**Background**

A national postal operator moves palletised paper, parcels and supplies between docks, stores and sorting halls. People now walk these loads about with pallet trucks. The operator wants a driverless low-lift pallet truck for the repeated runs, bought by open tender at about 200 a year. Its own fitters will maintain the trucks with ordinary tools and trade spares. This is a middle-priced product: cost matters, but so do uptime and repair.

**Goals**

- Carry 2000 kg, centred 600 mm from the fork heel, at 1.3 m/s.
- Take pallets 1000 mm wide and 1200 mm long from the narrow end. Their blocks are 145 mm wide, with 710 mm between the outer ones. The openings are 100 mm high, and no bottom boards cross the forks' path.
- Collect from the floor, and set down on stands that hold the pallet 80 mm up.
- Lift fully in 6 s.
- Work four hours on a charge, and recharge without staff.
- Let a person on foot drive it by hand when needed.

**Constraints**

- Overall width at most 1000 mm, height at most 2.5 m, turning radius at most 2.0 m with the forks lowered.
- Truck and load together at most 3000 kg, for the goods lifts.
- Indoors on level concrete, with dips up to 10 mm deep.
- Routes change often, so nothing may be laid in or on the floor. People and stacked goods up to 1.9 m high stand beside the routes.
- It shares aisles with people and must meet ISO 3691-4.
- The battery must come out with a workshop hoist, with the rest of the truck left in place.

## Design

**1. What the load asks of the wheels**

I allow 650 kg for the truck, so it weighs 2650 kg laden, or 26 kN. With the forks raised, the rollers stand 1482 mm behind the drive wheel and the load's centre 1223 mm behind it. The rollers take 2000 × 1223/1482 = 1650 kg of payload, or 8.1 kN each. The truck's own weight brings that to about 8.8 kN. Some 8.4 kN is left at the drive end.

**2. Carry the load between the wheels**

- Counterbalanced forks would need no wheels under the pallet. But 2000 kg hung 750 mm ahead of an axle needs about 1500 kg of counterweight 1 m behind it, which breaks the 3000 kg limit.
- A flat truck that drives under the pallet cannot collect from the floor.

So the forks have rollers near their tips. They measure 680 mm over both, 15 mm inside each outer block, with 310 mm between them for the middle block. Lowered, their top is at 85 mm. The 120 mm lift takes it to 205 mm, which carries the pallet 105 mm up, 25 mm above the stand.

**3. One wheel drives and steers**

Two fixed drive wheels could steer by their speed difference, but they need two motors, gearboxes and brakes, and would scrub against the rollers, which cannot steer. One central wheel turning ±90° turns the truck about the rollers.

- **Traction.** Rolling resistance at 2% is 520 N, or 60 N m at the 230 mm wheel. Accelerating at 0.5 m/s² brings it to 212 N m. The 1.5 kW motor and 24:1 gearbox give 120 N m rated and 330 peak. At 2600 rpm the truck does 1.3 m/s.
- **Wheel bearings.** The wheel carries most just as the forks take the load, because the rollers then stand 67 mm further back and take 8.4 kN each. The castors take 1.2 kN, which leaves 8.0 kN on the wheel. Its overhang puts 8.0 × 102.5/63.5 = 12.9 kN on the nearer taper bearing, a 32007.
- **Brake.** 16 N m × 24 = 384 N m at the wheel, within the gearbox's 500. That is 3.3 kN, or 1.26 m/s². From 1.3 m/s the truck stops in about 0.8 m, including 0.1 s of delay.
- **Steering.** Turning the wheel on the spot takes about 0.6 × 8000 N × 75 mm/4 = 90 N m. The servo gives 150 N m rated through 50:1 and a 96:18 gear pair. A crossed roller ring, 240 mm outside, carries thrust and tilt in one bearing, seated in a 15 mm deck.
- **Castors.** Rigid ones would unload the drive wheel in a dip. These are sprung at 600 N each and can rise 12 mm.

**4. One cylinder lifts both ends**

A ball screw could lift the load, but it would need a brake to hold it and would take the floor's shocks through its balls. A hydraulic cylinder holds on a check valve, and a relief valve limits the force.

The cylinder's stroke equals the lift, so its mean force is the lifted weight: about 2400 kg, or 23.5 kN. A 50 mm bore gives 31 kN at 160 bar.

Two levers on a crank tube, with two upper links of the same 200 mm length, keep the body upright. Short arms on the tube push a rod in each fork, which swings the roller down. The load comes on with the forks 15 mm up, and each rod then carries 8.4 kN × 125/35 = 30 kN.

- **Rod.** It is 1127 mm between pins. A plain 28 mm square bar of that length buckles at about 84 kN.
- **Rod neck.** It is a 10 mm plate, thin enough to pass over the pivot pin, and lies up to 1.3 mm off the line of force. Bending and compression give about 82 MPa at its 65 mm section, against a yield of 355.
- **Pins.** They are 25 mm wherever rod force passes. The rod eye's two greased bushes see 30 000/(25 × 40) = 30 MPa, against 70 allowed.
- **Rollers.** 85 mm diameter brings them level with the lowered fork top.

**5. The battery rides with the forks**

Standing it on the drive frame would need a separate bay ahead of the lifting frame and lengthen the truck. In the lifting frame it adds 190 kg, or 1.9 kN, to the lift, and its box walls join the forks to the cylinder. The box passes the bulkhead at 25 mm or more, so fingers are not trapped.

Four cables cross this gap in hanging loops. The 11 mm battery leads roll at 90 mm radius.

**6. Seeing over people, and stopping for them**

A navigation lidar low on the truck would be hidden by goods. On a bolted gantry its window starts at 2134 mm, above the 1.9 m obstacles. The control box hangs in the same gantry.

Two corner scanners watch the drive end, with a safety edge ahead of all steel. Those drawn are plain obstacle scanners, which can fail unnoticed. Before release, safety scanners must take their place, at added cost and with seats and guards to suit. Muted for docking, the truck creeps at 0.1 m/s and stops in about 14 mm, within the edge's 18 mm of overtravel. But the edge is 784 mm wide, and the pendant, the side lamps and a 1000 mm pallet reach past it. A wider edge, or scanner fields that stay live at the sides, must cover them. Forks first it has only fork sensors and a camera, so it is held to 0.3 m/s. That can still crush someone against a stack, and the scanners do not see close along the flanks, where a turning truck could pin someone. Before release, further safety scanners must, at added cost, stop the truck for a person at either flank or beyond the fork tips, empty and laden. The model still lacks these scanners. A load as wide as the truck may be hides what is behind it, so they must look through the 105 mm under the raised pallet; whether they see enough there is still to be checked. A pendant serves for hand driving.

**7. Making 200 a year**

- Frames, forks, levers and gantry plates: laser-cut steel, folded where needed and welded. This needs no casting patterns, but bores that must line up are finished after welding.
- Deck: the ring's seat is milled after the last weld, from below through the deck's bore, because the cylinder lugs overhang it.
- Pins: turned 42CrMo4, induction hardened and ground.
- Steering gear and pinion: turned and hobbed.
- Hood, top cover and centre housing: vacuum-formed ABS, with draft and generous radii. Injection moulds would not pay.
- Control box, door and lid: 2 mm sheet.
- Bought: motors, gearbox, wheels, bearings, cylinder, power pack, battery, controllers and sensors.

The frames are welded to within 3 mm, and shim packs at the pivots take that up. The gantry and the control box each go in with 1 mm of room a side, which slotted shims fill.

**8. Assembly and service**

1. Weld, machine and coat the frames; press in the bushes.
2. Fit the slewing ring, gearbox, motor, servo, pump and castors to the drive frame.
3. Fit the crank, rods, rockers and rollers to the load frame.
4. Pin the frames together and clip the cable loops.
5. Fit skirt and bumper, then gantry, then control box.
6. Fit the hood and top cover, four screws each, then battery and lid.
7. Level the forks at the threaded clevises and test at rated load.

With the lid open and its plug off, the battery lifts up behind the control box. It must hang about 5 mm forward as it rises, because the lid's hinge barrels overhang it by 2 mm; that leaves 15 mm to the control box.

**9. Check against the brief**

| Target | Verdict |
|---|---|
| 2000 kg at 600 mm | Sized for a centred load: 8.8 kN a roller against 9.8; stronger rollers and the rocker arms' fatigue are open, then proof load to be tested |
| 1.3 m/s | Met drive end first, once safety scanners guard that end; 0.3 m/s forks first |
| Pallet fit | Met in size: 15 mm a side and 15 mm in height; steering in that closely is to be tested |
| 80 mm stands | Met by 25 mm unloaded; fork sag to be tested |
| Lift in 6 s | 120 mm at 25 mm/s = 4.8 s; to be tested laden |
| Four hours | To be tested: 24 V × 210 Ah × 0.8 allows 1.0 kW on average. Laden travel takes 520 N × 1.3 m/s = 0.68 kW at the wheel, before losses and electronics, so the mean draw over the real runs must be worked out first |
| Charging without staff | Side contacts, 60 A; to be tested |
| Hand driving | Met, by pendant |
| Width 1000 mm | Met: 887 mm over pendant and lamp |
| Height 2.5 m | Met: 2190 mm |
| Turning radius 2.0 m | Met: 1.80 m, lowered |
| 3000 kg together | Met by estimate: 2650 kg |
| 10 mm dips | Castors rise 12 mm, and the forks are raised for travel; to be tested. Open under pallets, where the lowered truck has 1 mm left |
| Nothing on the floor, 1.9 m goods | Met: lidar window from 2134 mm |
| ISO 3691-4 | Not met until safety scanners guard the drive end, all that reaches past the safety edge is covered, and people beside the truck and beyond the forks are detected; then to be tested |
| Battery by hoist | Met, hung about 5 mm forward |
| Own fitters, trade spares | Screws, bearings, bushes and circlips are standard sizes; spares for the drive units are to be confirmed, and repairs with ordinary tools tried |
| Cost | Not costed; parts and labour must be priced for 200 a year before the tender |

Weak spots still open:

- The rollers are rated for 9.8 kN. A full load about 25 mm off centre brings one of them there, so rollers with a higher rating must replace them.
- The rocker arms may see about 230 MPa at the pivot, by estimate. Their fatigue life, with the load off centre, must be worked out, and the arms thickened if it falls short.
- The lowered truck clears the floor by only 11 mm at the rocker pivots. With its wheels in 10 mm dips that leaves 1 mm, so it must travel with the forks raised and lower them only at a pallet or stand. It still drives in under each pallet lowered: either the pivots must sit higher, or the operator must confirm that the floor there has no such dips, which has yet to be asked.

design.py (build123d, millimetres) builds the pieces and their assembly, and ends with product, the parts list, where each made piece names the folder of its shop programs. Its other words: bodies: what moves as one, the first standing still; joins: how the copies of a body hold; joints: a tree, each at 0 in the pose drawn; stops: copies that meet at the end of a range; loops: pins that close a linkage; couples: gears, screws, belts and cables; rolls: how it runs on the floor; springs: their two ends; cables: drawn only; order: each copy with the way it comes from, and how far; show: about six seconds of the product at work; along: threaded on before the wire is fixed; carries: the load of its use; yearly: how many are made in a year; spec: the ratings, loads, sizes and flows of such a product; drives: what moves each axis; tools: tool points with their payload; unit: two parts of one bought reducer or screw. Part 1 of 5:

FILE: design.py
"""Driverless low-lift pallet truck for 2000 kg, drawn with its forks raised.

x runs across the truck, y from the skirt's face toward the fork tips, z up from the floor.
The large frame plates are sketched in the truck's own side, front or plan view; all other pieces about their own origin.
"""

import functools
import math

from build123d import *


SIDES = (-1, 1)
X, Y, Z = Vector(1, 0, 0), Vector(0, 1, 0), Vector(0, 0, 1)
BASE = (Align.CENTER, Align.CENTER, Align.MIN)
HANG = (Align.CENTER, Align.CENTER, Align.MAX)

# Fits
LEAD_IN = 0.5
PIN_PLAY, PIN_PRESS, PIN_FLOAT = 0.04, 0.04, 0.8
SLIP = 0.2
CLEAR = {3: 3.4, 4: 4.5, 5: 5.5, 6: 6.6, 8: 9, 10: 11, 12: 13.5}  # ISO 273 medium
BEND_R = {2: 2, 4: 4, 6: 8, 8: 10}  # inside radius for each sheet thickness
PANEL_HOLE, PANEL_THREAD, PANEL_NUT = 22.3, 22, (29, 6)  # IEC 60947-5-1 panel hole
SENSOR_D, SENSOR_L, SENSOR_GAP = 12, 45, 2  # M12 x 1 barrel sensors
KEY_W, KEY_L, KEY_SHAFT, KEY_HUB = 6, 25, 3.5, 2.8  # DIN 6885 key on a 20 mm shaft
SPRING_PIN_D = 4  # ISO 8752
CIRCLIP = {20: (19, 1.2, 1.3), 25: (23.9, 1.2, 1.3)}  # DIN 471 groove, ring and slot
GROMMET = {9: (6, 6), 15: (12, 6), 16: (12, 16), 24: (19, 12), 40: (36, 9)}  # rubber cable bushes by their hole: bore and length
SLEEVE, SLEEVE_PROUD = {5: 7, 6: 8}, 0.1  # steel sleeves take the preload of the plastic covers' screws
BUSH = {20: (23, 30), 25: (28, 35), 35: (39, 47)}  # ISO 3547 bushes by their bore: outside and flange
BUSHES = {"Crank bush": (35, 26), "Lever bush": (20, 21.5), "Link bush": (20, 16.5), "Eye bush": (25, 21.5), "Pivot bush": (25, 21.5)}  # the flanged ones: bore and length
SHIM_RING = {20: 28, 35: 45}  # DIN 988 shim rings by their bore: outside
NIPPLE_D, NIPPLE_DEEP, NIPPLE_CORE, NIPPLE_TAPPED, GREASE_HOLE = 6, 5, 5, 8, 4  # DIN 71412 A grease nipples
CLIP_W, CLIP_WALL, CLIP_FOOT, CLIP_REACH = 12, 2.3, 1.6, 13  # DIN 3016 rubber-lined cable clips
CLINCH_HOLE, RIVET_HOLE = 8.7, 7  # for M6 clinch nuts and M5 blind rivet nuts

# The truck
BODY_HALF = 346
STEER_Y = 145
STROKE = 120
WHEEL_D, WHEEL_W = 230, 75
STEER_RANGE, STEER_STOP = 90, 95
PAYLOAD, LOAD_CENTRE = 2000, 600

# Drive frame
DECK_T, DECK_TOP, DECK_HALF, DECK_FRONT, DECK_NOSE, DECK_SHOULDER = 15, 296, 318, 18, 235, 110
DECK_UNDER = DECK_TOP - DECK_T
DECK_BORE, RING_SEAT, DECK_CABLE, DECK_CABLE_D = 190, 3, (232, 56), 24
BULK_T, BULK_Y, BULK_HALF, BULK_LOW, BULK_TOP = 8, 310, 338, 40, 870
BULK_BACK = BULK_Y + BULK_T
WHEEL_ARCH = (138, 250)  # half width and height
RAM_WINDOW, CABLE_WINDOW = (45, 450), (115, 655)  # half width and sill
WINDOW_TOP = 807  # the lowered battery box with its lid still covers the window, so that no hand gets into it
EDGING_X, EDGING_T, EDGING_LEG = (53, 100), 1.5, 8  # guards the window's sill and top where cables pass
LEVER_SLOT, LINK_SLOT = (122, 230), (147, 198, 532, 748)
EAR_LOW, EAR_TOP, EAR_FRONT = 660, 862, 185
CHEEK_T, CHEEK_X, CHEEK_LOW = 10, 148, 70
POST_T, POST_X, POST_TOP = 8, (140, 210), 246
GUSSET_T, GUSSET_X, GUSSET_FRONT, GUSSET_NOSE, GUSSET_TOP = 10, 205, 70, (120, 668), (230, 800)
GUSSET_WINDOW, RAM_PIN_WAY = (274, 502, 48, 72), 40
LUG_T, LUG_L, LUG_W, LUG_HOLE = 8, 32, 30, 17  # tapped cover lugs
CASTOR_X, CASTOR_Y, CASTOR_H, CASTOR_D, CASTOR_W, CASTOR_TRAIL = 263, 175, 190, 75, 35, 30
CASTOR_PLATE, CASTOR_HOLES, CASTOR_BRACKET = (100, 85, 5), (80, 60), (104, 144, 8)
CASTOR_DROP, CASTOR_RISE = 5, 12  # spring travel into a dip and over a bump
CASTOR_CARTRIDGE, CASTOR_STEM = (62, 48, 82), (30, 10, 6)  # outside, bore and depth; stem, piston and collar
CASTOR_SPRING = (46, 6, 50)  # outside, wire and fitted length; 60 free and 60 N/mm, so each castor takes 600 N and the drive wheel the rest

# Skirt and bumper
SKIRT_T, SKIRT_LOW, SKIRT_TOP, SKIRT_NOSE, SKIRT_SHOULDER = 6, 35, 253, 255, 87
SKIRT_RISE = ((105, SKIRT_TOP), (243, 288))
SKIRT_BOLTS = [(s * 186, z) for s in SIDES for z in (95, 188)]
SKIRT_SLOT = (150, 46, 12)  # height, length and width
SKIRT_LUG_X, SKIRT_LUG_Z, SKIRT_LUG = 323, (62, 108), (32, 80)
BUMPER_TOP, BUMPER_HALF, BUMPER_FRONT, BUMPER_BACK, BUMPER_R = 78, 392, -80, 300, 100
CARRIER_T, BAND_T, BAND_H, EDGE_T, EDGE_H = 6, 4, 42, 30, 44
CARRIER_UNDER = BUMPER_TOP - CARRIER_T
BUMPER_LUG_X, BUMPER_LUG_Y, EDGE_LEAD_X, EDGE_LEAD, SCANNER_LEAD = 110, 270, 228, 9, 15
BUMPER_SCREW_Z = CARRIER_UNDER - LUG_HOLE
SCANNER_W, SCANNER_BASE, SCANNER_H, SCANNER_OUT, SCANNER_HOLES, SCANNER_LEAD_Z = 60, 56, 104, 33, 40, 105
GUARD_T, GUARD_W, GUARD_Z, GUARD_OUT, GUARD_H, GUARD_HOLES, GUARD_HOLE_Z = 4, 72, 190, 58, 36, 54, 214

# Drive and steering unit
RING_BORE, RING_OD, RING_W, RING_PITCH, RING_ROLLER = 115, 240, 28, 178, 11  # RU178G crossed roller ring
RING_INNER_PCD, RING_OUTER_PCD, RING_HOLES, RING_SINK, RING_SINK_D = 139, 217, 12, 8.6, 14
RING_Z = DECK_TOP - RING_SEAT
MODULE, GEAR_TEETH, PINION_TEETH, BACKLASH = 2.5, 96, 18, 0.15
GEAR_Z, GEAR_H, GEAR_FACE, GEAR_HUB, GEAR_SPIGOT = RING_Z + RING_W, 24, 20, 164, 3
GEAR_TOP = GEAR_Z + GEAR_H
STEER_CENTRES = MODULE * (GEAR_TEETH + PINION_TEETH) / 2
PINION_H, SHAFT_D, PINION_WASHER = 24, 20, (30, 3)
MOTOR_D, MOTOR_L, MOTOR_FLANGE, MOTOR_FLANGE_T, MOTOR_SPIGOT, MOTOR_PCD = 150, 200, 196, 12, 95, 174
BRAKE_D, BRAKE_L, BRAKE_PCD, BRAKE_FLANGE, BRAKE_DISC, BRAKE_PLATE = 128, 48.4, 112, 9, 9, 7
BRAKE_SEAT = MOTOR_L + BRAKE_FLANGE
MOTOR_KEYS = (-28, BRAKE_SEAT + 15)
ENCODER_D, ENCODER_H, ENCODER_ARM, ENCODER_HUB, ENCODER_SCREW_Z = 58, 24, 2, (12, 22, 32), 28
HELICAL_RATIO, BEVEL_RATIO, LAY_X = 4, 6, 64
WHEEL_PCD, WHEEL_BOLTS, WHEEL_WEB, WHEEL_SPIGOT, TYRE_T = 80, 5, 12, 45, 20
MOUNT_L, MOUNT_W, MOUNT_H, MOUNT_ROOF, MOUNT_FACE, MOUNT_RELIEF = 100, 124, 65, 12, 100, 126
MOUNT_POCKET, MOUNT_TAPPED, DOWEL_SLIP, DOWEL_DEPTH = 64, 14, 6.05, 12
MOUNT_SCREWS = [(x, s * 51) for x in (-47, 3) for s in SIDES]  # from the pinion's axis
MOUNT_DOWELS = [(-22, s * 51) for s in SIDES]
SERVO_FLANGE, SERVO_FLANGE_T, SERVO_SPIGOT, SERVO_PCD, SERVO_SHAFT = 80, 10, 60, 100, 37
STOP_R, STOP_HEAD = 108, 16
STOP_ANGLE = math.degrees(math.acos(-(MOUNT_FACE - STOP_HEAD / 2) / STOP_R)) - STEER_STOP
INDEX_R, INDEX_T, INDEX_W, INDEX_FOOT, INDEX_Z = 138, 4, 52, 34, GEAR_TOP + 8  # steering centre switch
INDEX_SCREWS = [(22, s * 17) for s in SIDES]

# Lift linkage
# The forks are flush with the battery box. They take open-bottom pallets 1000 wide from the end (EUR 3, 1000 x 1200: 710 between the outer blocks, 100 high).
FORK_SPAN, FORK_W, FORK_H, FORK_T, FORK_TOP, FORK_L = 680, 185, 55, 6, 205, 1150
FORK_X = (FORK_SPAN - FORK_W) / 2
FORK_UNDER = FORK_TOP - FORK_H
HEEL_Y = 768
FORK_START, FORK_TIP, TIP_L, TIP_W, TIP_H = 560, HEEL_Y + FORK_L, 128, 100, 32
WEB_T, WEB_X = 10, 68
RAIL_W, RAIL_Y, RAIL_Z, FORK_SLOT = 8, 750, 166, (700, 165, 50, 10)  # the tip sensor's lead enters by the slot and lies on the rail
ROLLER_WINDOW = (1635, 220, 2 * WEB_X)  # centre, length and width
# The frames and the crank are welded to within 3. Packs of shim rings, picked to suit, fill the gaps between them and leave the side play.
CRANK_SHIM, LEVER_SHIM, LINK_SHIM, SIDE_PLAY = 3, 4, 2.5, 0.5  # at the links, rings go over from one side of an eye to the other
LEVER_L, LEVER_T, LEVER_X, LEVER_PIN, LEVER_NOSE, LEVER_BOSS = 200, 20, CHEEK_X + CHEEK_T + LEVER_SHIM, (270, 175), 24, 42
LEVER_ANGLE = math.degrees(math.asin(STROKE / 2 / LEVER_L))
LEVER_REACH = LEVER_L * math.cos(math.radians(LEVER_ANGLE))
CRANK = (LEVER_PIN[0] + LEVER_REACH, LEVER_PIN[1] + STROKE / 2)
CRANK_ARM, CRANK_ARM_T, CRANK_LEAD, CRANK_NOSE, CRANK_TUBE, CRANK_BORE, CRANK_SHAFT = 60, 40, 12, 22, 60, 38, 35
SHAFT_FLAT = (12, 0.4)  # length and depth of the flats for its set screws
SHAFT_HOLES, SHAFT_TAPPED = 18, 12  # two M6 holes in its end turn the flats to the screws, and draw it out
SHAFT_WAY, SHAFT_PLUG_SQUEEZE = CRANK_SHAFT + 2, 0.6  # a plugged hole in each side wall lets in the boring head, the shaft and a drift
CRANK_ANGLE, CRANK_SHAFT_D = LEVER_ANGLE - CRANK_LEAD, CRANK_SHAFT - PIN_PLAY
CLEVIS_PIN = (CRANK[0] + CRANK_ARM * math.sin(math.radians(CRANK_ANGLE)), CRANK[1] - CRANK_ARM * math.cos(math.radians(CRANK_ANGLE)))
LINK_X, LINK_T, LINK_W, LINK_PIN = 175.5, 15, 40, (94, 640)
LINK_BOSS_D, LINK_BOSS_T, LINK_LUG_T = 36, 10, 20
LINK_END = (LINK_PIN[0] + LEVER_REACH, LINK_PIN[1] + STROKE / 2)
LIMITS = [(y, LINK_PIN[1] + s * ((y - LINK_PIN[0]) * STROKE + LINK_W * LEVER_L) / (2 * LEVER_REACH)) for s, y in ((-1, 264), (1, 240))]  # the link's edge meets a switch at each end of the stroke
LIMIT_GAP = 3  # over all its side play the link stays clear of the switches and within their range
ROLLER_D, ROLLER_W, ROLLER_CORE, BEARING_OD, BEARING_W = 85, 110, 67, 52, 15  # with 6304 bearings
ROCKER_PIVOT, ROCKER_L, ROCKER_ARM, ROCKER_SPREAD, ROCKER_PIN = (1565, 151), 125, 35, 96, 25
ROCKER_T, ROCKER_GAP, ROCKER_BOSS, AXLE_BOSS, SHIM_T = 10, 112, 20, 19, 2  # the pivot clears the floor by 11 with the forks lowered
ROCKER_CROWN = 28  # the boss has this radius; it lies off centre, and is thickest where the pin bears
ROCKER_HUB, ROCKER_STEP = 20, 78  # each arm is this thick up to the step that makes room for the roller
ROCKER_TUBE, ROCKER_TUBE_WALL, ROCKER_TUBE_AT, WELD_VENT = 32, 5, (54, 8), 4  # welded in clear of the pivot's boss
NIPPLE_LEAN, ARM_NIPPLE = 25, (45, 50, 18)  # on the rod's eye; and on a rocker arm its angle, its seat and the width of its notch
ROCKER_ANGLE = -math.degrees(math.asin((ROCKER_PIVOT[1] - ROLLER_D / 2) / ROCKER_L))
ROLLER_AXLE = (ROCKER_PIVOT[0] + ROCKER_L * math.cos(math.radians(ROCKER_ANGLE)), ROLLER_D / 2)
ROD_PIN = (ROCKER_PIVOT[0] + ROCKER_ARM * math.cos(math.radians(ROCKER_ANGLE + ROCKER_SPREAD)), ROCKER_PIVOT[1] + ROCKER_ARM * math.sin(math.radians(ROCKER_ANGLE + ROCKER_SPREAD)))
ROD_DROP = 5  # the rod lies below its eye, and clears the top of the fork
ROD_SPAN = math.sqrt(math.dist(CLEVIS_PIN, ROD_PIN) ** 2 - ROD_DROP**2)
ROD_ANGLE = math.degrees(math.atan2(ROD_PIN[1] - CLEVIS_PIN[1], ROD_PIN[0] - CLEVIS_PIN[0]) - math.atan2(ROD_DROP, ROD_SPAN))
ROD_W, ROD_L, ROD_THREAD, ROD_PITCH, ROD_TAPPED, ROD_NUT = 28, 970, 22, 1.5, 55, 11
NECK_T, NECK_W, NECK_L, NECK_LAP, EYE_D, EYE_WALL, EYE_L = 10, 78, 90, 45, 36, 5, 88
NECK_RISE = 1  # the neck clears the pivot pin with the cylinder at its very end
ROD_END = ROD_SPAN - EYE_D / 2 - NECK_L + NECK_LAP
CLEVIS_W, CLEVIS_H, CLEVIS_BORE, CLEVIS_SLOT, CLEVIS_ROOT, CLEVIS_THROAT, CLEVIS_HEAD, CLEVIS_L = 70, 40, 25, 44, 8.5, 64, 76, 134
CLEVIS_BEVEL, CLEVIS_BEVEL_AT, CLEVIS_BEVEL_L, CLEVIS_BEVEL_R = 6, 30, 44, 8  # bevels inside the cheeks clear the crank arm's welds with the forks lowered, either way up
BEARING_SPAN = ROCKER_GAP - 2 * (SHIM_T + BEARING_W) - SLIP
RAM_Y, RAM_FOOT, RAM_CLOSED, RAM_SPARE, RAM_BORE, RAM_ROD, RAM_TUBE, RAM_EYE, RAM_PIN = 272, 400, 255, 5, 50, 30, 60, 30, 25
RAM_HEAD = RAM_FOOT + RAM_CLOSED + STROKE  # the closed cylinder stops the lowered forks; its spare stroke lies at the top
RAM_LUG_T, RAM_LUG_X, RAM_LUG_R, RAM_PORT = 12, RAM_EYE / 2 + 2, 26, 55
PUMP_X, PUMP_Y, PUMP_Z, PUMP_BLOCK, PUMP_HOLES, TANK_NECK = -262, 175, 470, (94, 100, 60), 70, (76, 12)
PUMP_PORT, PUMP_ELBOW = (-15, 15), (RAM_Y - PUMP_Y, 28)

# Load frame
WALL_T, BOX_FRONT, BOX_BACK, BOX_TOP, STEP_TOP = 6, 343, 598, 925, 696  # the box passes the bulkhead at 25 or more, the finger gap of ISO 13854
BOX_HALF = BODY_HALF - WALL_T
SIDE_LOBE = (470, 495, 560, 585, 133)
FRONT_T, MID_T, FLOOR_Z, BRACKET_T = 8, 4, 310, 15
FLOOR_TOP = FLOOR_Z + WALL_T
RIB_W, RIB_T, RIB_Z = 30, 15, (540, 855)  # behind the ends of the lift lugs
LID_T, LID_HINGE_X, HINGE_PAD = 2, 220, (70, 32)
BATTERY, BATTERY_Y, POLE_X, POLE_Y = (624, 200, 500), 492, -275, 17
BATTERY_TOP = FLOOR_TOP + BATTERY[2]
PLUG, PLUG_X, PLUG_HOLES = (108, 70, 33), -195, 28
GUIDE_T, GUIDE_FLAT, GUIDE_H, GUIDE_PLAY, GUIDE_X, GUIDE_Y = 8, 40, 160, 2, 190, 60  # ramps that lead the battery from the walls to its place
UPPER_GUIDE_Y, UPPER_GUIDE_Z, UPPER_GUIDE_FLAT, UPPER_GUIDE_H = 80, 700, 160, 220  # from the rim down, these hold it off the cables beside it
VENT_W, VENT_PITCH, VENT_IN, VENT_OUT = 10, 24, (340, 440), (825, 905)  # 195 cm2 each way for charging on board, EN 62485-3
DRAIN, DRAIN_D = (100, 371), 16
POLE_Z = BATTERY_TOP + PLUG[2] / 2
CHARGE_FUSE, CHARGE_FUSE_AT = (60, 24, 33), (-100, 558)  # in the charging lead, tied to the plug's leads
POWER_LEAD, MID_LEAD_X, MID_LEAD_Z = 15, 326, (660, 635, 610)  # cables through the middle wall, beside the battery
MID_LEADS = [(MID_LEAD_X, z) for z in MID_LEAD_Z] + [(-MID_LEAD_X, MID_LEAD_Z[2])]
STEP_SCREWS = [(s * (BOX_HALF - LUG_HOLE), y) for s in SIDES for y in (630, 730)]
ID_PLATE, ID_AT, ID_HOLES = (310, 185, 2), (552, 542), (280, 155)
CHARGE_AT, CHARGE_PLATE, CHARGE_HOLES, CHARGE_SINK = [(678, z) for z in (355, 445)], (130, 80, 15), 106, 5
CAMERA_Z, CAMERA, CAMERA_HOLES, ROOT_SENSOR = 330, (90, 36, 28), 108, (0, 178)
JUNCTION_Z, JUNCTION, JUNCTION_HOLES = 470, (120, 80, 45), 90
HINGE_W, HINGE_T, HINGE_BARREL, HINGE_PIN, HINGE_SPLIT, HINGE_HOLE = 60, 7, 16, 8, 37.2, 18  # 60 x 60 torque hinge
HINGE_OPEN = 180 + 2 * math.degrees(math.atan2(HINGE_BARREL / 2 - HINGE_T, HINGE_W / 2))  # leaf on leaf

# Four cables cross the lift in loops that hang between the bulkhead and the front wall, and roll at 7.5 diameters or more
LOOP_X, LOOP_LEG, CLIP_Z = 152, 80, 635  # the middle of a loop, its shortest straight leg, and the height of both its clips at half stroke
POWER_LOOP, SIGNAL_LOOP = (90, 790), (62, 735)  # radius, and the height at which the cable slants through the front wall
LIFT_LOOPS = {"plus": (-1, 11, *POWER_LOOP), "minus": (1, 11, *POWER_LOOP), "sensors": (1, 8, *SIGNAL_LOOP), "camera": (-1, 6, *SIGNAL_LOOP)}  # side and cable first
WALL_LEAD, RIB_LEAD, RIB_LEAD_X, RIB_LEAD_Y = 40, 16, LOOP_X + POWER_LOOP[0], BOX_FRONT + FRONT_T + RIB_W / 2

# Hood, top cover and centre housing
HOOD_WALL, HOOD_DRAFT, HOOD_FRONT, HOOD_BACK, HOOD_HALF = 3, 3, 8, 309, 337
HOOD_NOSE, HOOD_SHOULDER, HOOD_CORNER_R, HOOD_EDGE_R = 250, 92, 45, 14
HOOD_LOW, HOOD_BROW, HOOD_SEAM, HOOD_SLOPE = POST_TOP + 0.5, 692, 728, 14
HOOD_LIP = (303, 157)  # under the top cover the sloping deck is routed back to a blunt edge
FACET_AT, FACET_WAY = (330, 98, 648), (0.69, -0.44, 0.57)
RECESS_LOW, RECESS_HALF, RECESS_FLARE, RECESS_R, RECESS_DEPTH, RECESS_SIDE, RECESS_BLEND = 395, 142, 18, 55, 16, 12, 8
HOOD_SCREW_Z, COVER_SCREW_Z, COVER_SCREW_X = (325, 600), 775, 260
COVER_FOOT, COVER_BROW, COVER_TOP, COVER_CORNER = 149, 205, 878, (298, 206)
COVER_LEAN = math.degrees(math.atan2(COVER_BROW - COVER_FOOT, COVER_TOP - HOOD_SEAM))
COVER_NOTCH, COVER_SLOT, COVER_CUT_R = (327, 236, 850), 32, 11  # open to the rear, so that the cover slides off past cables and switches
COVER_ACCESS, COVER_ACCESS_D = (291, COVER_SCREW_Z), 14  # way through the gantry to the top cover's screws
DISCONNECT_AT, KEY_SWITCH_AT = (100, 258), (218, 252)
SWITCH_T, SWITCH_TOP, SWITCH_X, SWITCH_FRONT = 6, 868, (64, 240), 232  # the plate that carries both switches
DISCONNECT, KNOB_LIFT = (64, 44, 60), 15
NOTICE, NOTICE_AT = (150, 132, 2), (-212, 74)
HOUSING_HALF, HOUSING_EDGE_R, HOUSING_GAP, HOUSING_LIP = 102, 16, 1.5, -50  # measured on the console's slope, as are the next two lines
HOUSING_SIDE = [(-55, 82), (66, 148, 26), (106, 100, 80), (156, 0)]  # up the slope, and out from it
HOUSING_SCREWS, HOUSING_LEAD, COVER_LEAD = [(30, 26), (105, 26)], (93, 56), (195, 25)
SCOOP_Z, SCOOP_HALF, SCOOP_BACK, SCOOP_FLARE, SCOOP_LEAD = 850, 54, 158, 40, (30, 148)
SEAT_T, SEAT_UP, SEAT_H, SEAT_HOLES = 6, (16, 118), 48, (140, 76)  # the housing's bracket

# Gantry
PLATE_T, PLATE_X, PLATE_FRONT, PLATE_BACK, PLATE_TOP = 8, 370, 223, 326, 1640
PLATE_OUT = PLATE_X + PLATE_T
PACKING_T = 1  # the ears and the control box go in with this gap a side; slotted shims, picked to suit, then fill it
EAR_X = PLATE_X - PACKING_T
EAR_SHIM, BOX_SHIM = ((185, 282), (672, 860)), ((232, 380), (1120, 1475))  # from and to, along y and z
PLATE_BULGE, PLATE_FOOT = (385, 1110, 1420), (162, 620, 824)
GANTRY_BOLTS = [(y, z) for y in (208, 272) for z in (696, 840)]
HOOP_D, HOOP_WALL, HOOP_R, HOOP_Y, HOOP_Z, HOOP_HOLE = 38, 2, 76, 250, 1683, 20
HOOP_X = PLATE_X - HOOP_D / 2
DUCT, DUCT_Y, DUCT_LOW, DUCT_SCREW_Z = (25, 60, 2.5), 254, 885, 1075
DUCT_WAY = (17, 40, 3)  # opening of its grommet, and its offset
DUCT_X = PLATE_X - DUCT[0] / 2
SADDLE_T, SADDLE_W, SADDLE_BACK, SADDLE_DROP = 6, 70, 28, 48
MAST_HOLE, SADDLE_HOLE, LAMP_LEAD, LAMP_LEAD_X = 24, 15, 9, 348
SADDLE_TOP = HOOP_Z + HOOP_D / 2 + SADDLE_T
TRAY_T, TRAY_Z, TRAY_HALF, TRAY_Y, TRAY_H = 4, 2080, 72, (128, 285), 32
COWL_T, COWL_TOP, COWL_Y, COWL_H, COWL_TAIL, COWL_SCREWS, COWL_SCREW_Z = 2, 2134, (114, 308), 50, 24, (150, 205), 2102
LIDAR_Y, LIDAR_BASE, LIDAR_BASE_H, LIDAR_D, LIDAR_H, LIDAR_HOLES = 205, 100, 45, 72, 106, 76
LAMP_D, LAMP_L, LAMP_HOLES, LAMP_FOOT, LAMP_TILT, SIDE_LAMP = 40, 46, 56, 5, 30, (352, 1512)
STOP_AT, STOP_COLLAR, STOP_WAY = (346, 1152), 44, 48  # each button is clamped in the wall of the box alone, and stands through the side plate
PENDANT_X, PENDANT_Y, PENDANT_Z, PENDANT_GRIP = -422, 280, 917, 36
PENDANT_GRIP_L, PENDANT_BOOT = 105, (20, 12, 60, 6)
HOLDER_T, HOLDER_W, HOLDER_OUT, HOLDER_H, HOLDER_HOLES = 4, 76, 78, 60, 56

# Control box
CASE_T, CASE_HALF, CASE_FACE, CASE_MOUTH, CASE_BACK, CASE_LOW, CASE_TOP = 2, PLATE_X - PACKING_T, 205, 222, 372, 1105, 1490
CASE_Z, CASE_H = (CASE_LOW + CASE_TOP) / 2, CASE_TOP - CASE_LOW
CASE_SCREWS = [(y, z) for y in (247, 290) for z in (1141, 1453)]
DOOR_HALF, DOOR_H, DOOR_GAP, DOOR_FLANGE, DOOR_HINGE_Z = 346, 336, 2, 15, (1172, 1420)
DOOR_HINGE_X = DOOR_HALF + DOOR_GAP / 2
DOOR_STOP = (-DOOR_HALF, 1405, 28, 40, 30)
LOCK_AT, LOCK, LOCK_HOLES, LOCK_BARREL = (-312, 1338), (32, 122, 4), (64, 94), 20
TONGUE_T, TONGUE_BACK = 3, CASE_T + 3.5
SCREEN_AT, SCREEN_BEZEL, SCREEN_GLASS, SCREEN_CUT, SCREEN_HOLES = (190, 1327), (204, 152, 8), (160, 98), (170, 126), (188, 120)
BUTTON_X, BUTTON_Z, PILOT_Z, PILOT_D = (125, 185, 245), 1190, 1222, 12
AERIAL_X, AERIAL_Y, AERIAL_L, AERIAL_STUD = 240, 300, 142, 12
PANEL, PANEL_HOLES, PANEL_STANDOFF = (590, 320, 5), (560, 290), 10
PANEL_Y = CASE_BACK - PANEL_STANDOFF - PANEL[2]
UNIT_FOOT, UNIT_EAR = 3, 8  # mounting flange of the bought electrics
UNITS = {  # centre on their plate, and width, height and depth
    "Computer": ((-160, 1385), (190, 110, 55)),
    "Vehicle controller": ((60, 1395), (150, 90, 45)),
    "Radio": ((215, 1385), (80, 70, 28)),
    "Ethernet switch": ((215, 1275), (80, 60, 30)),
    "Safety controller": ((-222, 1225), (90, 100, 70)),
    "Converter": ((-90, 1225), (110, 80, 40)),
    "Terminal strip": ((215, 1185), (90, 26, 22)),
    "Traction controller": ((202, 380), (156, 130, 55)),
    "Steering driver": ((175, 512), (96, 60, 40)),
    "Main fuse": ((-100, 590), (50, 110, 40)),
    "Main contactor": ((100, 580), (62, 100, 58)),
    "Fuse box": ((94, 440), (64, 64, 30)),
    "Horn": ((-270, 345), (64, 64, 30)),
    "Left distributor": ((-268, 765), (70, 60, 30)),
    "Right distributor": ((268, 765), (70, 60, 30)),
    "Charge contactor": ((200, 560), (62, 100, 58)),
    "Stop distributor": ((178, 610), (64, 50, 30)),
    "Voice unit": ((0, 65), (100, 56, 40)),
}
PANEL_UNITS = list(UNITS)[:7]
PLATE_UNITS = list(UNITS)[7:9]
BULKHEAD_UNITS = list(UNITS)[9:15]
BOARD, BOARD_AT, BOARD_HOLES, BOARD_STANDOFF = (130, 96, 1.6), (70, 1235), (120, 86), 12
BOARD_PLUGS = {"supply": (56, -18), "outputs": (18, -39), "stop": (-56, -18), "front lamp": (-42, 39), "left lamp": (-26, 39), "right lamp": (-10, 39), "inputs": (30, 39)}
HEAT_T, HEAT_Y, HEAT_Z, HEAT_SCREWS = 6, (102, 248, 302), (305, 462, 565), [(y, z) for y in (118, 232) for z in (462, 553)]


# Ways of sketching and placing


def place(point, axis=Z, across=None):
    return Location(Plane(Vector(point), x_dir=across, z_dir=axis))


def side_view(x):
    """A plate sketched in (y, z), with its thickness from x toward +x."""
    return Location(Plane.YZ.offset(x))


def front_view(y):
    """A plate sketched in (x, z), with its thickness from y toward the drive end."""
    return Location(Plane.XZ.offset(-y))


def both_sides(inner, thickness):
    return [side_view(-inner - thickness), side_view(inner)]


def pivoted(x, point, angle=0):
    """A piece sketched in the side view about a pivot at (y, z)."""
    return side_view(x) * Pos(*point) * Rot(0, 0, angle)


def circle_of(diameter, count, start=0):
    return [(diameter / 2 * math.cos(a), diameter / 2 * math.sin(a)) for a in (math.radians(start + 360 * k / count) for k in range(count))]


def grid_of(size, centre=(0, 0)):
    return [(centre[0] + a * size[0] / 2, centre[1] + b * size[1] / 2) for a in SIDES for b in SIDES]


def outline(*corners):
    """A polygon; a third number rounds that corner."""
    face = Face(Wire.make_polygon([c[:2] for c in corners]))
    for corner in corners:
        if len(corner) > 2:
            face = face.fillet_2d(corner[2], [face.vertices().sort_by_distance(corner[:2])[0]])
    return face


def symmetric(*half):
    """The outline of which the right half is given."""
    return outline(*half, *[(-c[0], *c[1:]) for c in half[::-1]])


def folded(corners, thickness, radius=None):
    """The section of a bent sheet: one face runs through the corners, and the metal lies to its left."""
    radius = radius or BEND_R[thickness]
    points = [Vector(c) for c in corners]
    ways = [(b - a).normalized() for a, b in zip(points, points[1:])]
    near, far = [], []
    for point, before, after in zip(points, ways[:1] + ways, ways + ways[-1:]):
        other = point + Z.cross(before + after) * (thickness / (1 + before.dot(after)))
        turn = before.cross(after).Z
        radii = [(), ()] if abs(turn) < 1e-9 else [(radius + thickness,), (radius,)][:: 1 if turn > 0 else -1]
        near.append((point.X, point.Y, *radii[0]))
        far.append((other.X, other.Y, *radii[1]))
    return outline(*near, *far[::-1])


def lobes(*circles):
    """Circles (x, y, r), given anticlockwise, and the tangents round them."""
    touch = []
    for (x0, y0, r0), (x1, y1, r1) in zip(circles, circles[1:] + circles[:1]):
        a = math.atan2(y1 - y0, x1 - x0) - math.acos((r0 - r1) / math.hypot(x1 - x0, y1 - y0))
        touch.append((Vector(x0 + r0 * math.cos(a), y0 + r0 * math.sin(a)), Vector(x1 + r1 * math.cos(a), y1 + r1 * math.sin(a))))
    edges = []
    for (a, b), (c, _) in zip(touch, touch[1:] + touch[:1]):
        edges += [Edge.make_line(a, b), Edge.make_tangent_arc(b, b - a, c)]
    return Face(Wire(edges))


def holes(diameter, points):
    with Locations(*points):
        Circle(diameter / 2, mode=Mode.SUBTRACT)


def window(centre, width, height, radius):
    with Locations(centre):
        RectangleRounded(width, height, radius, mode=Mode.SUBTRACT)


def bores(plane, diameter, points, depth):
    """Holes that start on a plane and run depth against its normal."""
    with Locations(*[Location(plane) * Pos(*p) for p in points]):
        Cylinder(diameter / 2, depth, align=HANG, mode=Mode.SUBTRACT)


def lead_in(part, *diameters):
    rims = [e for e in part.edges().filter_by(GeomType.CIRCLE) if e.is_closed and any(abs(2 * e.radius - d) < 0.005 for d in diameters)]
    chamfer(rims, LEAD_IN)


def drum(diameter, low, high, plane=Plane.XY, mode=Mode.ADD):
    with Locations(Location(plane) * Pos(0, 0, low)):
        Cylinder(diameter / 2, high - low, align=BASE, mode=mode)


def block(x, y, z, mode=Mode.ADD):
    with Locations((sum(x) / 2, sum(y) / 2, sum(z) / 2)):
        Box(abs(x[1] - x[0]), abs(y[1] - y[0]), abs(z[1] - z[0]), mode=mode)


def upright_face(a, b):
    """The outer face of an upright leg that runs from a to b in plan, with its origin on the floor at the middle."""
    way = (Vector(b) - Vector(a)).normalized()
    return Plane((Vector(a) + Vector(b)) / 2, x_dir=way, z_dir=way.cross(Z))


def pan(width, height, depth, thickness):
    """A sheet on z = 0 with all four edges folded up."""
    corner = 2 * (BEND_R[thickness] + thickness)  # the corners are drawn open; the welder closes them
    with BuildPart() as tray:
        for plane, span, length in ((Plane.XZ, width, height), (Plane.YZ, height, width)):
            with BuildSketch(plane):
                add(folded([(-span / 2, depth), (-span / 2, 0), (span / 2, 0), (span / 2, depth)], thickness))
            extrude(amount=(length - corner) / 2, both=True)
    return tray.part


def teeth(count):
    """A 20 degree involute spur gear with a tooth on +x."""
    pitch = MODULE * count / 2
    base, tip, root = pitch * math.cos(math.radians(20)), pitch + MODULE, pitch - 1.25 * MODULE
    involute = lambda r: math.sqrt((r / base) ** 2 - 1) - math.acos(base / r)
    half = lambda r: (math.pi * MODULE / 2 - BACKLASH) / (2 * pitch) + involute(pitch) - involute(max(r, base))
    polar = lambda r, a: Vector(r * math.cos(a), r * math.sin(a))
    start, step, edges = max(base, root), 2 * math.pi / count, []
    radii = [start + (tip - start) * k / 4 for k in range(5)]
    for a in (k * step for k in range(count)):
        for s in SIDES:
            edges.append(Edge.make_spline([polar(r, a + s * half(r)) for r in radii]))
            if start > root:
                edges.append(Edge.make_line(polar(root, a + s * half(root)), polar(start, a + s * half(start))))
        edges.append(Edge.make_three_point_arc(polar(tip, a - half(tip)), polar(tip, a), polar(tip, a + half(tip))))
        edges.append(Edge.make_three_point_arc(polar(root, a + half(root)), polar(root, a + step / 2), polar(root, a + step - half(root))))
    return Face(Wire(edges))


def unit_holes(name, centred=False):
    centre, (width, height, _) = UNITS[name]
    x, y = (0, 0) if centred else centre
    rows = (-height / 4, height / 4) if height > 100 else (0,)
    return [(x + s * (width / 2 + UNIT_EAR), y + row) for s in SIDES for row in rows]


def clip_holes(way):
    """The screws of the loops' clips on the bulkhead (1) or the front wall (-1), in the front view."""
    return [(s * (LOOP_X - way * (radius - CLIP_REACH)), CLIP_Z + (way < 0) * STROKE / 2) for s, _, radius, _ in LIFT_LOOPS.values()]


def hinge_holes(centre, leaf, upright):
    """The two screws of a hinge's fixed (1) or moving (-1) leaf, in its panel's sketch."""
    offsets = [(leaf * HINGE_HOLE, s * HINGE_HOLE) for s in SIDES]
    return [(centre[0] + (a if upright else b), centre[1] + (b if upright else a)) for a, b in offsets]


# Drive frame

INNER_SCREWS, OUTER_SCREWS = (circle_of(pcd, RING_HOLES) for pcd in (RING_INNER_PCD, RING_OUTER_PCD))
MOTOR_SCREWS, SERVO_SCREWS = circle_of(MOTOR_PCD, 4, 45), circle_of(SERVO_PCD, 4, 45)
BRAKE_SCREWS, WHEEL_SCREWS = circle_of(BRAKE_PCD, 3, 90), circle_of(WHEEL_PCD, WHEEL_BOLTS)
STOP_SCREWS = [circle_of(2 * STOP_R, 1, s * STOP_ANGLE)[0] for s in SIDES]


def make_deck():
    with BuildPart() as deck:
        with BuildSketch():
            add(symmetric((DECK_NOSE, DECK_FRONT - STEER_Y, 20), (DECK_HALF, DECK_SHOULDER - STEER_Y, 20), (DECK_HALF, BULK_Y - STEER_Y)))
            holes(DECK_BORE, [(0, 0)])
            holes(DECK_CABLE_D, [(s * DECK_CABLE[0], DECK_CABLE[1] - STEER_Y) for s in SIDES])
            holes(8, OUTER_SCREWS)
            holes(8, [(x - STEER_CENTRES, y) for x, y in MOUNT_SCREWS])
            holes(6, [(x - STEER_CENTRES, y) for x, y in MOUNT_DOWELS])
            holes(5, [Rot(0, 0, STOP_ANGLE) * Pos(INDEX_R + x, y) for x, y in INDEX_SCREWS])
        extrude(amount=DECK_T)
        drum(RING_OD + PIN_PLAY, DECK_T - RING_SEAT, DECK_T, mode=Mode.SUBTRACT)  # seat of the slewing ring
    return deck.part


def make_bulkhead():
    """Built in the front view: z runs from its rear face toward the drive end."""
    reach = BULK_BACK - EAR_FRONT
    with BuildPart() as wall:
        with BuildSketch():
            add(symmetric((*WHEEL_ARCH, 30), (WHEEL_ARCH[0], BULK_LOW, 8), (BULK_HALF, BULK_LOW, 8), (BULK_HALF, EAR_TOP), (BULK_HALF - 8, BULK_TOP)))
            add(symmetric((*RAM_WINDOW, 15), (RAM_WINDOW[0], CABLE_WINDOW[1], 8), (*CABLE_WINDOW, 15), (CABLE_WINDOW[0], WINDOW_TOP, 6)), mode=Mode.SUBTRACT)
        extrude(amount=BULK_T)
        with BuildSketch(Plane.XZ.offset(-EAR_TOP)):  # the ears that carry the gantry
            add(folded([(BULK_HALF, 0), (EAR_X, 0), (EAR_X, reach)], BULK_T))
            add(folded([(-EAR_X, reach), (-EAR_X, 0), (-BULK_HALF, 0)], BULK_T))
        extrude(amount=EAR_TOP - EAR_LOW)
        with BuildSketch():
            for s in SIDES:
                with Locations((s * (LEVER_X + LEVER_T / 2), sum(LEVER_SLOT) / 2)):
                    RectangleRounded(LEVER_T + 2 * LEVER_SHIM, LEVER_SLOT[1] - LEVER_SLOT[0], 4)
                with Locations((s * sum(LINK_SLOT[:2]) / 2, sum(LINK_SLOT[2:]) / 2)):
                    RectangleRounded(LINK_SLOT[1] - LINK_SLOT[0], LINK_SLOT[3] - LINK_SLOT[2], 6)
        extrude(amount=BULK_T, mode=Mode.SUBTRACT)
        bores(Plane.XY.offset(BULK_T), CLEAR[8], [(s * SKIRT_LUG_X, z) for s in SIDES for z in SKIRT_LUG_Z], BULK_T)
        bores(Plane.XY.offset(BULK_T), 5, [p for name in BULKHEAD_UNITS for p in unit_holes(name)] + clip_holes(1), BULK_T)
        for diameter, points in ((CLEAR[10], GANTRY_BOLTS), (COVER_ACCESS_D, [COVER_ACCESS])):
            bores(Plane.YZ.offset(EAR_X), diameter, [(z, BULK_BACK - y) for y, z in points], 2 * EAR_X)
    return wall.part


def make_cheek():
    front = SKIRT_T + POST_T
    with BuildPart() as cheek:
        with BuildSketch():
            add(outline((front, CHEEK_LOW), (BULK_Y, CHEEK_LOW), (BULK_Y, DECK_UNDER), (DECK_FRONT + 10, DECK_UNDER), (front, POST_TOP)))
            window((STEER_Y - 10, LEVER_PIN[1]), 130, 110, 30)
            holes(20, [LEVER_PIN])
        extrude(amount=CHEEK_T)
        lead_in(cheek, 20)
    return cheek.part


def make_lever_lug():
    y, z = LEVER_PIN
    with BuildPart() as lug:
        with BuildSketch():
            add(outline((y - 30, z - 30, 25), (BULK_Y, z - 45), (BULK_Y, DECK_UNDER), (y - 30, DECK_UNDER)))
            holes(20, [LEVER_PIN])
        extrude(amount=CHEEK_T)
        lead_in(lug, 20)
    return lug.part


def make_skirt_post():
    with BuildPart() as post:
        with BuildSketch():
            with Locations((0, (CHEEK_LOW + POST_TOP) / 2)):
                RectangleRounded(POST_X[1] - POST_X[0], POST_TOP - CHEEK_LOW, 3)
            holes(8, [(x - sum(POST_X) / 2, z) for x, z in SKIRT_BOLTS if x > 0])
        extrude(amount=POST_T)
    return post.part


def gusset(fixings):
    with BuildPart() as plate:
        with BuildSketch():
            add(outline((GUSSET_FRONT, DECK_TOP), (BULK_Y, DECK_TOP), (BULK_Y, GUSSET_TOP[1]), (*GUSSET_TOP, 20), GUSSET_NOSE, (GUSSET_FRONT, GUSSET_NOSE[1], 22)))
            window(GUSSET_WINDOW[:2], *GUSSET_WINDOW[2:], 15)
            holes(20, [LINK_PIN])
            holes(32, [LINK_END])  # way in for the circlip of the link's rear pin
            holes(RAM_PIN_WAY, [(RAM_Y, RAM_FOOT)])  # way in for the reamer and the cylinder's lower pin
            for diameter, points in fixings:
                holes(diameter, points)
        extrude(amount=GUSSET_T)
        lead_in(plate, 20)
    return plate.part


def make_link_boss():
    """Doubles the gusset round the link's front pin."""
    with BuildPart() as boss:
        with BuildSketch():
            Circle(LINK_BOSS_D / 2)
            holes(20, [(0, 0)])
        extrude(amount=LINK_BOSS_T)
    return boss.part


def make_pump_gusset():
    return gusset([(CLEAR[10], [(PUMP_Y + s * PUMP_HOLES / 2, PUMP_Z) for s in SIDES])])


def make_controller_gusset():
    return gusset([(6, HEAT_SCREWS), (5, unit_holes("Stop distributor")), (SENSOR_D, LIMITS)])


def make_cylinder_lug():
    """About the cylinder's lower pin; it overhangs the steering gear, and is welded to the bulkhead."""
    back, foot, r = BULK_Y - RAM_Y, DECK_TOP - RAM_FOOT, RAM_LUG_R
    with BuildPart() as lug:
        with BuildSketch():
            add(outline((4, foot), (back, foot), (back, r), (-r, r, r - 2), (-r, -r + 6, 16), (4, -r - 16, 10)))
            holes(RAM_PIN, [(0, 0)])
        extrude(amount=RAM_LUG_T)
        lead_in(lug, RAM_PIN)
    return lug.part


def make_castor_bracket():
    length, width, t = CASTOR_BRACKET
    with BuildPart() as bracket:
        with BuildSketch(Plane.YZ):
            add(folded([(-width / 2, DECK_UNDER - CASTOR_H), (-width / 2, 0), (width / 2, 0), (width / 2, DECK_UNDER - CASTOR_H)], t))
        extrude(amount=length / 2, both=True)
        bores(Plane.XY.offset(t), 8, grid_of(CASTOR_HOLES), t)
    return bracket.part


def make_cover_lug():
    """About its screw hole, under z = 0; the edge at +x is welded."""
    with BuildPart() as lug:
        with BuildSketch():
            add(outline((LUG_HOLE, -LUG_W / 2), (LUG_HOLE, LUG_W / 2), (LUG_HOLE - LUG_L, LUG_W / 2, 8), (LUG_HOLE - LUG_L, -LUG_W / 2, 8)))
            holes(6, [(0, 0)])
        extrude(amount=-LUG_T)
    return lug.part


def make_switch_plate():
    """Takes the hand's blow on the disconnect switch, and stays when the top cover comes off."""
    left, right = SWITCH_X
    with BuildPart() as plate:
        with BuildSketch():
            add(outline((left, SWITCH_FRONT, 6), (right, SWITCH_FRONT, 6), (right, BULK_Y), (left, BULK_Y, 6)))
            holes(PANEL_HOLE, [DISCONNECT_AT, KEY_SWITCH_AT])
        extrude(amount=-SWITCH_T)
    return plate.part


def make_heat_plate():
    (y0, y1, y2), (z0, z1, z2) = HEAT_Y, HEAT_Z
    with BuildPart() as plate:
        with BuildSketch():
            add(outline((y0, z0, 6), (y2, z0, 6), (y2, z1, 6), (y1, z1, 6), (y1, z2, 6), (y0, z2, 6)))
            holes(CLEAR[6], HEAT_SCREWS)
            holes(5, [p for name in PLATE_UNITS for p in unit_holes(name)])
        extrude(amount=HEAT_T)
    return plate.part


# Skirt and bumper

SKIRT_PLAN = [(-BODY_HALF, BULK_BACK), (-BODY_HALF, SKIRT_SHOULDER), (-SKIRT_NOSE, 0), (SKIRT_NOSE, 0), (BODY_HALF, SKIRT_SHOULDER), (BODY_HALF, BULK_BACK)]
SKIRT_CORNERS = [upright_face(*SKIRT_PLAN[1:3]), upright_face(*SKIRT_PLAN[3:5])]
SCANNER_PLACES = [Location(face) * Pos(0, BUMPER_TOP, SCANNER_OUT) * Rot(-90, 0, 0) for face in SKIRT_CORNERS]


def bumper_plan(inset):
    half, front = BUMPER_HALF - inset, BUMPER_FRONT + inset
    return [(-half, BUMPER_BACK), (-half, front), (half, front), (half, BUMPER_BACK)]


def make_skirt():
    with BuildPart() as skirt:
        with BuildSketch(Plane.XY.offset(SKIRT_LOW)):
            add(folded(SKIRT_PLAN, SKIRT_T))
        extrude(amount=SKIRT_TOP - SKIRT_LOW)
        with BuildSketch(Plane.YZ.offset(-BODY_HALF), Plane.YZ.offset(BODY_HALF - SKIRT_T)):  # the sides rise toward the rear
            add(outline(SKIRT_RISE[0], (BULK_BACK, SKIRT_TOP), (BULK_BACK, SKIRT_RISE[1][1]), (*SKIRT_RISE[1], 60)))
        extrude(amount=SKIRT_T)
        with BuildSketch(Plane.XZ):
            with Locations((0, SKIRT_SLOT[0])):
                SlotOverall(*SKIRT_SLOT[1:])
        extrude(amount=-SKIRT_T, mode=Mode.SUBTRACT)
        bores(Plane.XZ, CLEAR[8], SKIRT_BOLTS, SKIRT_T)
        bores(Plane.XZ, CLEAR[6], [(s * BUMPER_LUG_X, BUMPER_SCREW_Z) for s in SIDES], SKIRT_T)
        bores(Plane.XZ, EDGE_LEAD, [(EDGE_LEAD_X, BUMPER_SCREW_Z)], SKIRT_T)
        bores(Plane.YZ.offset(BODY_HALF), CLEAR[6], [(BUMPER_LUG_Y, BUMPER_SCREW_Z)], 2 * BODY_HALF)
        for face in SKIRT_CORNERS:
            bores(face, 6, [(s * GUARD_HOLES / 2, GUARD_HOLE_Z) for s in SIDES], SKIRT_T)
            bores(face, SCANNER_LEAD, [(0, SCANNER_LEAD_Z)], SKIRT_T)
    return skirt.part


def make_skirt_lug():
    edge, middle = BODY_HALF - SKIRT_T - SKIRT_LUG_X, sum(SKIRT_LUG_Z) / 2
    width, height = SKIRT_LUG
    with BuildPart() as lug:
        with BuildSketch():
            add(outline((edge, -height / 2), (edge, height / 2), (edge - width, height / 2, 8), (edge - width, -height / 2, 8)))
            holes(8, [(0, z - middle) for z in SKIRT_LUG_Z])
        extrude(amount=LUG_T / 2, both=True)
    return lug.part

def make_bumper_carrier():
    rim, inner = bumper_plan(EDGE_T), BEND_R[SKIRT_T] + SKIRT_T
    with BuildPart() as carrier:
        with BuildSketch():
            add(symmetric((*rim[2], BUMPER_R - EDGE_T), (*rim[3], 8), (BODY_HALF + SLIP, BUMPER_BACK), (BODY_HALF + SLIP, SKIRT_SHOULDER - SLIP, inner), (SKIRT_NOSE + SLIP, -SLIP, inner)))
            holes(CLEAR[5], [p * Pos(s * SCANNER_HOLES / 2, 0, -BUMPER_TOP) for p in SCANNER_PLACES for s in SIDES])
        extrude(amount=CARRIER_T)
    return carrier.part


def make_bumper_band():
    with BuildPart() as band:
        with BuildSketch():
            add(folded(bumper_plan(EDGE_T), BAND_T, BUMPER_R - EDGE_T - BAND_T))
        extrude(amount=BAND_H)
        bores(Plane.XZ.offset(-BUMPER_FRONT - EDGE_T), EDGE_LEAD, [(EDGE_LEAD_X, BAND_H - LUG_HOLE)], BAND_T)
    return band.part


def make_scanner_guard():
    """Built on the skirt's corner face: y is up, z outward."""
    with BuildPart() as guard:
        with BuildSketch(Plane.YZ):
            add(folded([(0, GUARD_OUT), (0, 0), (GUARD_H, 0)], GUARD_T))
        extrude(amount=GUARD_W / 2, both=True)
        chamfer(guard.edges().filter_by(Axis.Y).group_by(Axis.Z)[-1], 16)
        bores(Plane.XY.offset(GUARD_T), CLEAR[6], [(s * GUARD_HOLES / 2, GUARD_HOLE_Z - GUARD_Z) for s in SIDES], GUARD_T)
    return guard.part


# Steering


def make_steering_gear():
    with BuildPart() as gear:
        with BuildSketch(Plane.XY.offset(GEAR_H - GEAR_FACE)):
            add(teeth(GEAR_TEETH))
        extrude(amount=GEAR_FACE)
        drum(GEAR_HUB, 0, GEAR_H - GEAR_FACE)  # bears on the inner ring only
        drum(RING_BORE - PIN_PLAY, -GEAR_SPIGOT, 0)
        drum(MOTOR_SPIGOT, -GEAR_SPIGOT, GEAR_H, mode=Mode.SUBTRACT)
        lead_in(gear, MOTOR_SPIGOT)
        with Locations(*[(x, y, GEAR_H) for x, y in INNER_SCREWS]):
            CounterBoreHole(CLEAR[8] / 2, RING_SINK_D / 2, RING_SINK)
        bores(Plane.XY.offset(GEAR_H), 8, MOTOR_SCREWS, GEAR_H)
        bores(Plane.XY.offset(GEAR_H), 10, STOP_SCREWS, GEAR_H)
    return gear.part


def make_steering_pinion():
    with BuildPart() as pinion:
        with BuildSketch():
            add(teeth(PINION_TEETH))
        extrude(amount=PINION_H)
        drum(SHAFT_D, 0, PINION_H, mode=Mode.SUBTRACT)
        lead_in(pinion, SHAFT_D)
        block((0, SHAFT_D / 2 + KEY_HUB), (-KEY_W / 2, KEY_W / 2), (0, PINION_H), Mode.SUBTRACT)
    return pinion.part


def make_pinion_washer():
    with BuildPart() as washer:
        with BuildSketch():
            Circle(PINION_WASHER[0] / 2)
            holes(CLEAR[6], [(0, 0)])
        extrude(amount=PINION_WASHER[1])
    return washer.part


def make_steering_mount():
    """About the pinion's axis, standing on z = 0; the steering axis lies toward +x."""
    face, top = STEER_CENTRES - MOUNT_FACE, Plane.XY.offset(MOUNT_H)
    with BuildPart() as mount:
        block((face - MOUNT_L, face), (-MOUNT_W / 2, MOUNT_W / 2), (0, MOUNT_H))
        with Locations((STEER_CENTRES, 0)):  # room for the slewing ring and the gear
            Cylinder(MOUNT_RELIEF, MOUNT_H - MOUNT_ROOF, align=BASE, mode=Mode.SUBTRACT)
        drum(MOUNT_POCKET, 0, MOUNT_H - MOUNT_ROOF, mode=Mode.SUBTRACT)
        drum(SERVO_SPIGOT, 0, MOUNT_H, mode=Mode.SUBTRACT)
        bores(top, CLEAR[8], MOUNT_SCREWS, MOUNT_H)
        bores(top, 6, SERVO_SCREWS, MOUNT_TAPPED)
        bores(top, 5, SERVO_SCREWS, MOUNT_TAPPED + 3)
        bores(Plane.XY.offset(DOWEL_DEPTH), DOWEL_SLIP, MOUNT_DOWELS, DOWEL_DEPTH)
        bores(Plane.XY.offset(DOWEL_DEPTH + 1), 5.8, MOUNT_DOWELS, DOWEL_DEPTH)
    return mount.part


def make_index_bracket():
    """Holds the steering's centre switch; the steering axis lies toward -x."""
    height = INDEX_Z - DECK_TOP
    with BuildPart() as bracket:
        with BuildSketch(Plane.XZ):
            add(folded([(0, height + 14), (0, 0), (INDEX_FOOT, 0)], INDEX_T))
        extrude(amount=INDEX_W / 2, both=True)
        bores(Plane.YZ.offset(INDEX_T), SENSOR_D, [(0, height)], INDEX_T)
        bores(Plane.XY.offset(INDEX_T), CLEAR[5], INDEX_SCREWS, INDEX_T)
    return bracket.part


# Load frame

TIP_PLAN = [(FORK_W / 2, 2), (TIP_W / 2, TIP_L), (-TIP_W / 2, TIP_L), (-FORK_W / 2, 2)]
TIP_START = FORK_TIP - TIP_L
TIP_SENSOR_Z = FORK_TOP - FORK_T - TIP_H / 2
WALL_LEADS = [(s * (LOOP_X + radius), z) for s, _, radius, z in LIFT_LOOPS.values()]


def make_fork():
    """About the middle of its top face, where the taper of the tip begins."""
    y, z = ROCKER_PIVOT[0] - TIP_START, ROCKER_PIVOT[1] - FORK_TOP
    flat = FORK_W / 2 - FORK_T - BEND_R[FORK_T]
    with BuildPart() as fork:
        with BuildSketch(Plane.XZ):
            add(folded([(FORK_W / 2, -FORK_H), (FORK_W / 2, 0), (-FORK_W / 2, 0), (-FORK_W / 2, -FORK_H)], FORK_T))
        extrude(amount=TIP_START - FORK_START)
        with BuildSketch():
            add(symmetric((flat, 0), (flat, 8), (FORK_W / 2 - 2, 8), (*TIP_PLAN[1], FORK_T + BEND_R[FORK_T])))
        extrude(amount=-FORK_T)
        with BuildSketch(Plane.YZ.offset(-FORK_W / 2), Plane.YZ.offset(FORK_W / 2 - FORK_T)):  # lugs that carry the pivot pin's ends
            add(outline((y - 75, -FORK_H), (y - 14, z - ROCKER_BOSS, 15), (y + 14, z - ROCKER_BOSS, 15), (y + 75, -FORK_H)))
        extrude(amount=FORK_T)
        bores(Plane.YZ.offset(FORK_W / 2), ROCKER_PIN, [(y, z)], FORK_W)
        chamfer([e for e in fork.edges().filter_by(GeomType.CIRCLE) if e.is_closed and abs(e.arc_center.X) > FORK_W / 2 - 1], LEAD_IN)
        with BuildSketch(Plane.YZ):  # way in for the tip sensor's lead; the side wall covers the outer one
            with Locations((FORK_SLOT[0] - TIP_START, FORK_SLOT[1] - FORK_TOP)):
                SlotOverall(*FORK_SLOT[2:])
        extrude(amount=FORK_W / 2, both=True, mode=Mode.SUBTRACT)
        with BuildSketch():
            with Locations((0, ROLLER_WINDOW[0] - TIP_START)):
                RectangleRounded(ROLLER_WINDOW[2], ROLLER_WINDOW[1], 14)
        extrude(amount=-FORK_T, mode=Mode.SUBTRACT)
    return fork.part


def make_fork_nose():
    """Under z = 0; its legs deepen toward the fork's flanges."""
    deep = FORK_H - FORK_T
    with BuildPart() as nose:
        with BuildSketch():
            add(folded(TIP_PLAN, FORK_T))
        extrude(amount=-TIP_H)
        for way, leg in ((1, TIP_PLAN[:2]), (-1, TIP_PLAN[2:])):
            half = math.dist(*leg) / 2
            with BuildSketch(upright_face(*leg)):
                add(outline((-way * half, -TIP_H), (-way * half, -deep), (way * (half - 24), -TIP_H)))
            extrude(amount=-FORK_T)
        bores(Plane.XZ.offset(FORK_T - TIP_L), SENSOR_D, [(0, -TIP_H / 2)], FORK_T)
    return nose.part


def make_fork_web():
    """About the rocker's pivot."""
    y, z = ROCKER_PIVOT
    top, low = FORK_TOP - FORK_T - z, FORK_UNDER - z
    with BuildPart() as web:
        with BuildSketch():
            add(outline((FORK_START - y, low), (-75, low, 30), (-14, -ROCKER_BOSS, 15), (14, -ROCKER_BOSS, 15), (75, low, 30), (TIP_START - y, low), (TIP_START - y, top), (FORK_START - y, top)))
            holes(ROCKER_PIN, [(0, 0)])
        extrude(amount=WEB_T)
    return web.part


def make_cable_rail():
    """Closes the gap between a fork's inner web and its flange from below."""
    with BuildPart() as rail:
        Box(RAIL_W, RAIL_W, TIP_START - RAIL_Y, align=BASE)
    return rail.part


def side_wall(fixings):
    y0, y1, y2, y3, lobe = SIDE_LOBE
    with BuildPart() as wall:
        with BuildSketch():
            add(outline((BOX_FRONT, FORK_UNDER, 6), (y0, FORK_UNDER, 10), (y1, lobe, 10), (y2, lobe, 10), (y3, FORK_UNDER, 10), (HEEL_Y, FORK_UNDER), (HEEL_Y, STEP_TOP),
                        (BOX_BACK, STEP_TOP), (BOX_BACK, BOX_TOP), (BOX_FRONT, BOX_TOP)))
            holes(SHAFT_WAY, [CRANK])
            for diameter, points in fixings:
                holes(diameter, points)
        extrude(amount=WALL_T)
    return wall.part


def make_left_wall():
    return side_wall([(4, grid_of(ID_HOLES, ID_AT))])


def make_right_wall():
    return side_wall([(6, [(y + s * CHARGE_HOLES / 2, z) for y, z in CHARGE_AT for s in SIDES]), (16, CHARGE_AT)])  # charging contacts


def vents(height, columns):
    """Upright slots, too narrow for a finger, on both sides of the middle."""
    with Locations(*[(s * (k + 0.5) * VENT_PITCH, sum(height) / 2) for s in SIDES for k in columns]):
        SlotOverall(height[1] - height[0], VENT_W, rotation=90, mode=Mode.SUBTRACT)


def make_front_wall():
    with BuildPart() as wall:
        with BuildSketch():
            add(symmetric((BOX_HALF, FLOOR_Z), (BOX_HALF, BOX_TOP)))
            holes(WALL_LEAD, WALL_LEADS)
            holes(5, clip_holes(-1))
            vents(VENT_IN, [k for k in range(1, 13) if abs((k + 0.5) * VENT_PITCH - GUIDE_X) > 2 * GUIDE_T])
        extrude(amount=FRONT_T)
    return wall.part


def make_wall_rib():
    """Carries the lift lugs' moment across to the side walls."""
    with BuildPart() as rib:
        with BuildSketch():
            Rectangle(2 * BOX_HALF, RIB_W, align=(Align.CENTER, Align.MIN))
            holes(RIB_LEAD, [(s * RIB_LEAD_X, RIB_W / 2) for s in SIDES])  # the battery's leads rise through the upper rib, out of its way
        extrude(amount=RIB_T)
    return rib.part


def cross_wall(top):
    """Stands on both forks and drops between them."""
    inner = FORK_X - FORK_W / 2
    return symmetric((inner, FORK_UNDER), (inner, FORK_TOP), (BOX_HALF, FORK_TOP), (BOX_HALF, top))


def make_middle_wall():
    with BuildPart() as wall:
        with BuildSketch():
            add(cross_wall(BOX_TOP))
            holes(POWER_LEAD, MID_LEADS)
            vents(VENT_OUT, range(13))
        extrude(amount=MID_T)
    return wall.part


def make_hinge_pad():
    """Under z = 0; its edge at y = 0 is welded to the middle wall."""
    width, depth = HINGE_PAD
    with BuildPart() as pad:
        with BuildSketch():
            add(symmetric((width / 2, 0), (width / 2, depth, 6)))
            holes(6, hinge_holes((0, 0), 1, False))
        extrude(amount=-LUG_T)
    return pad.part
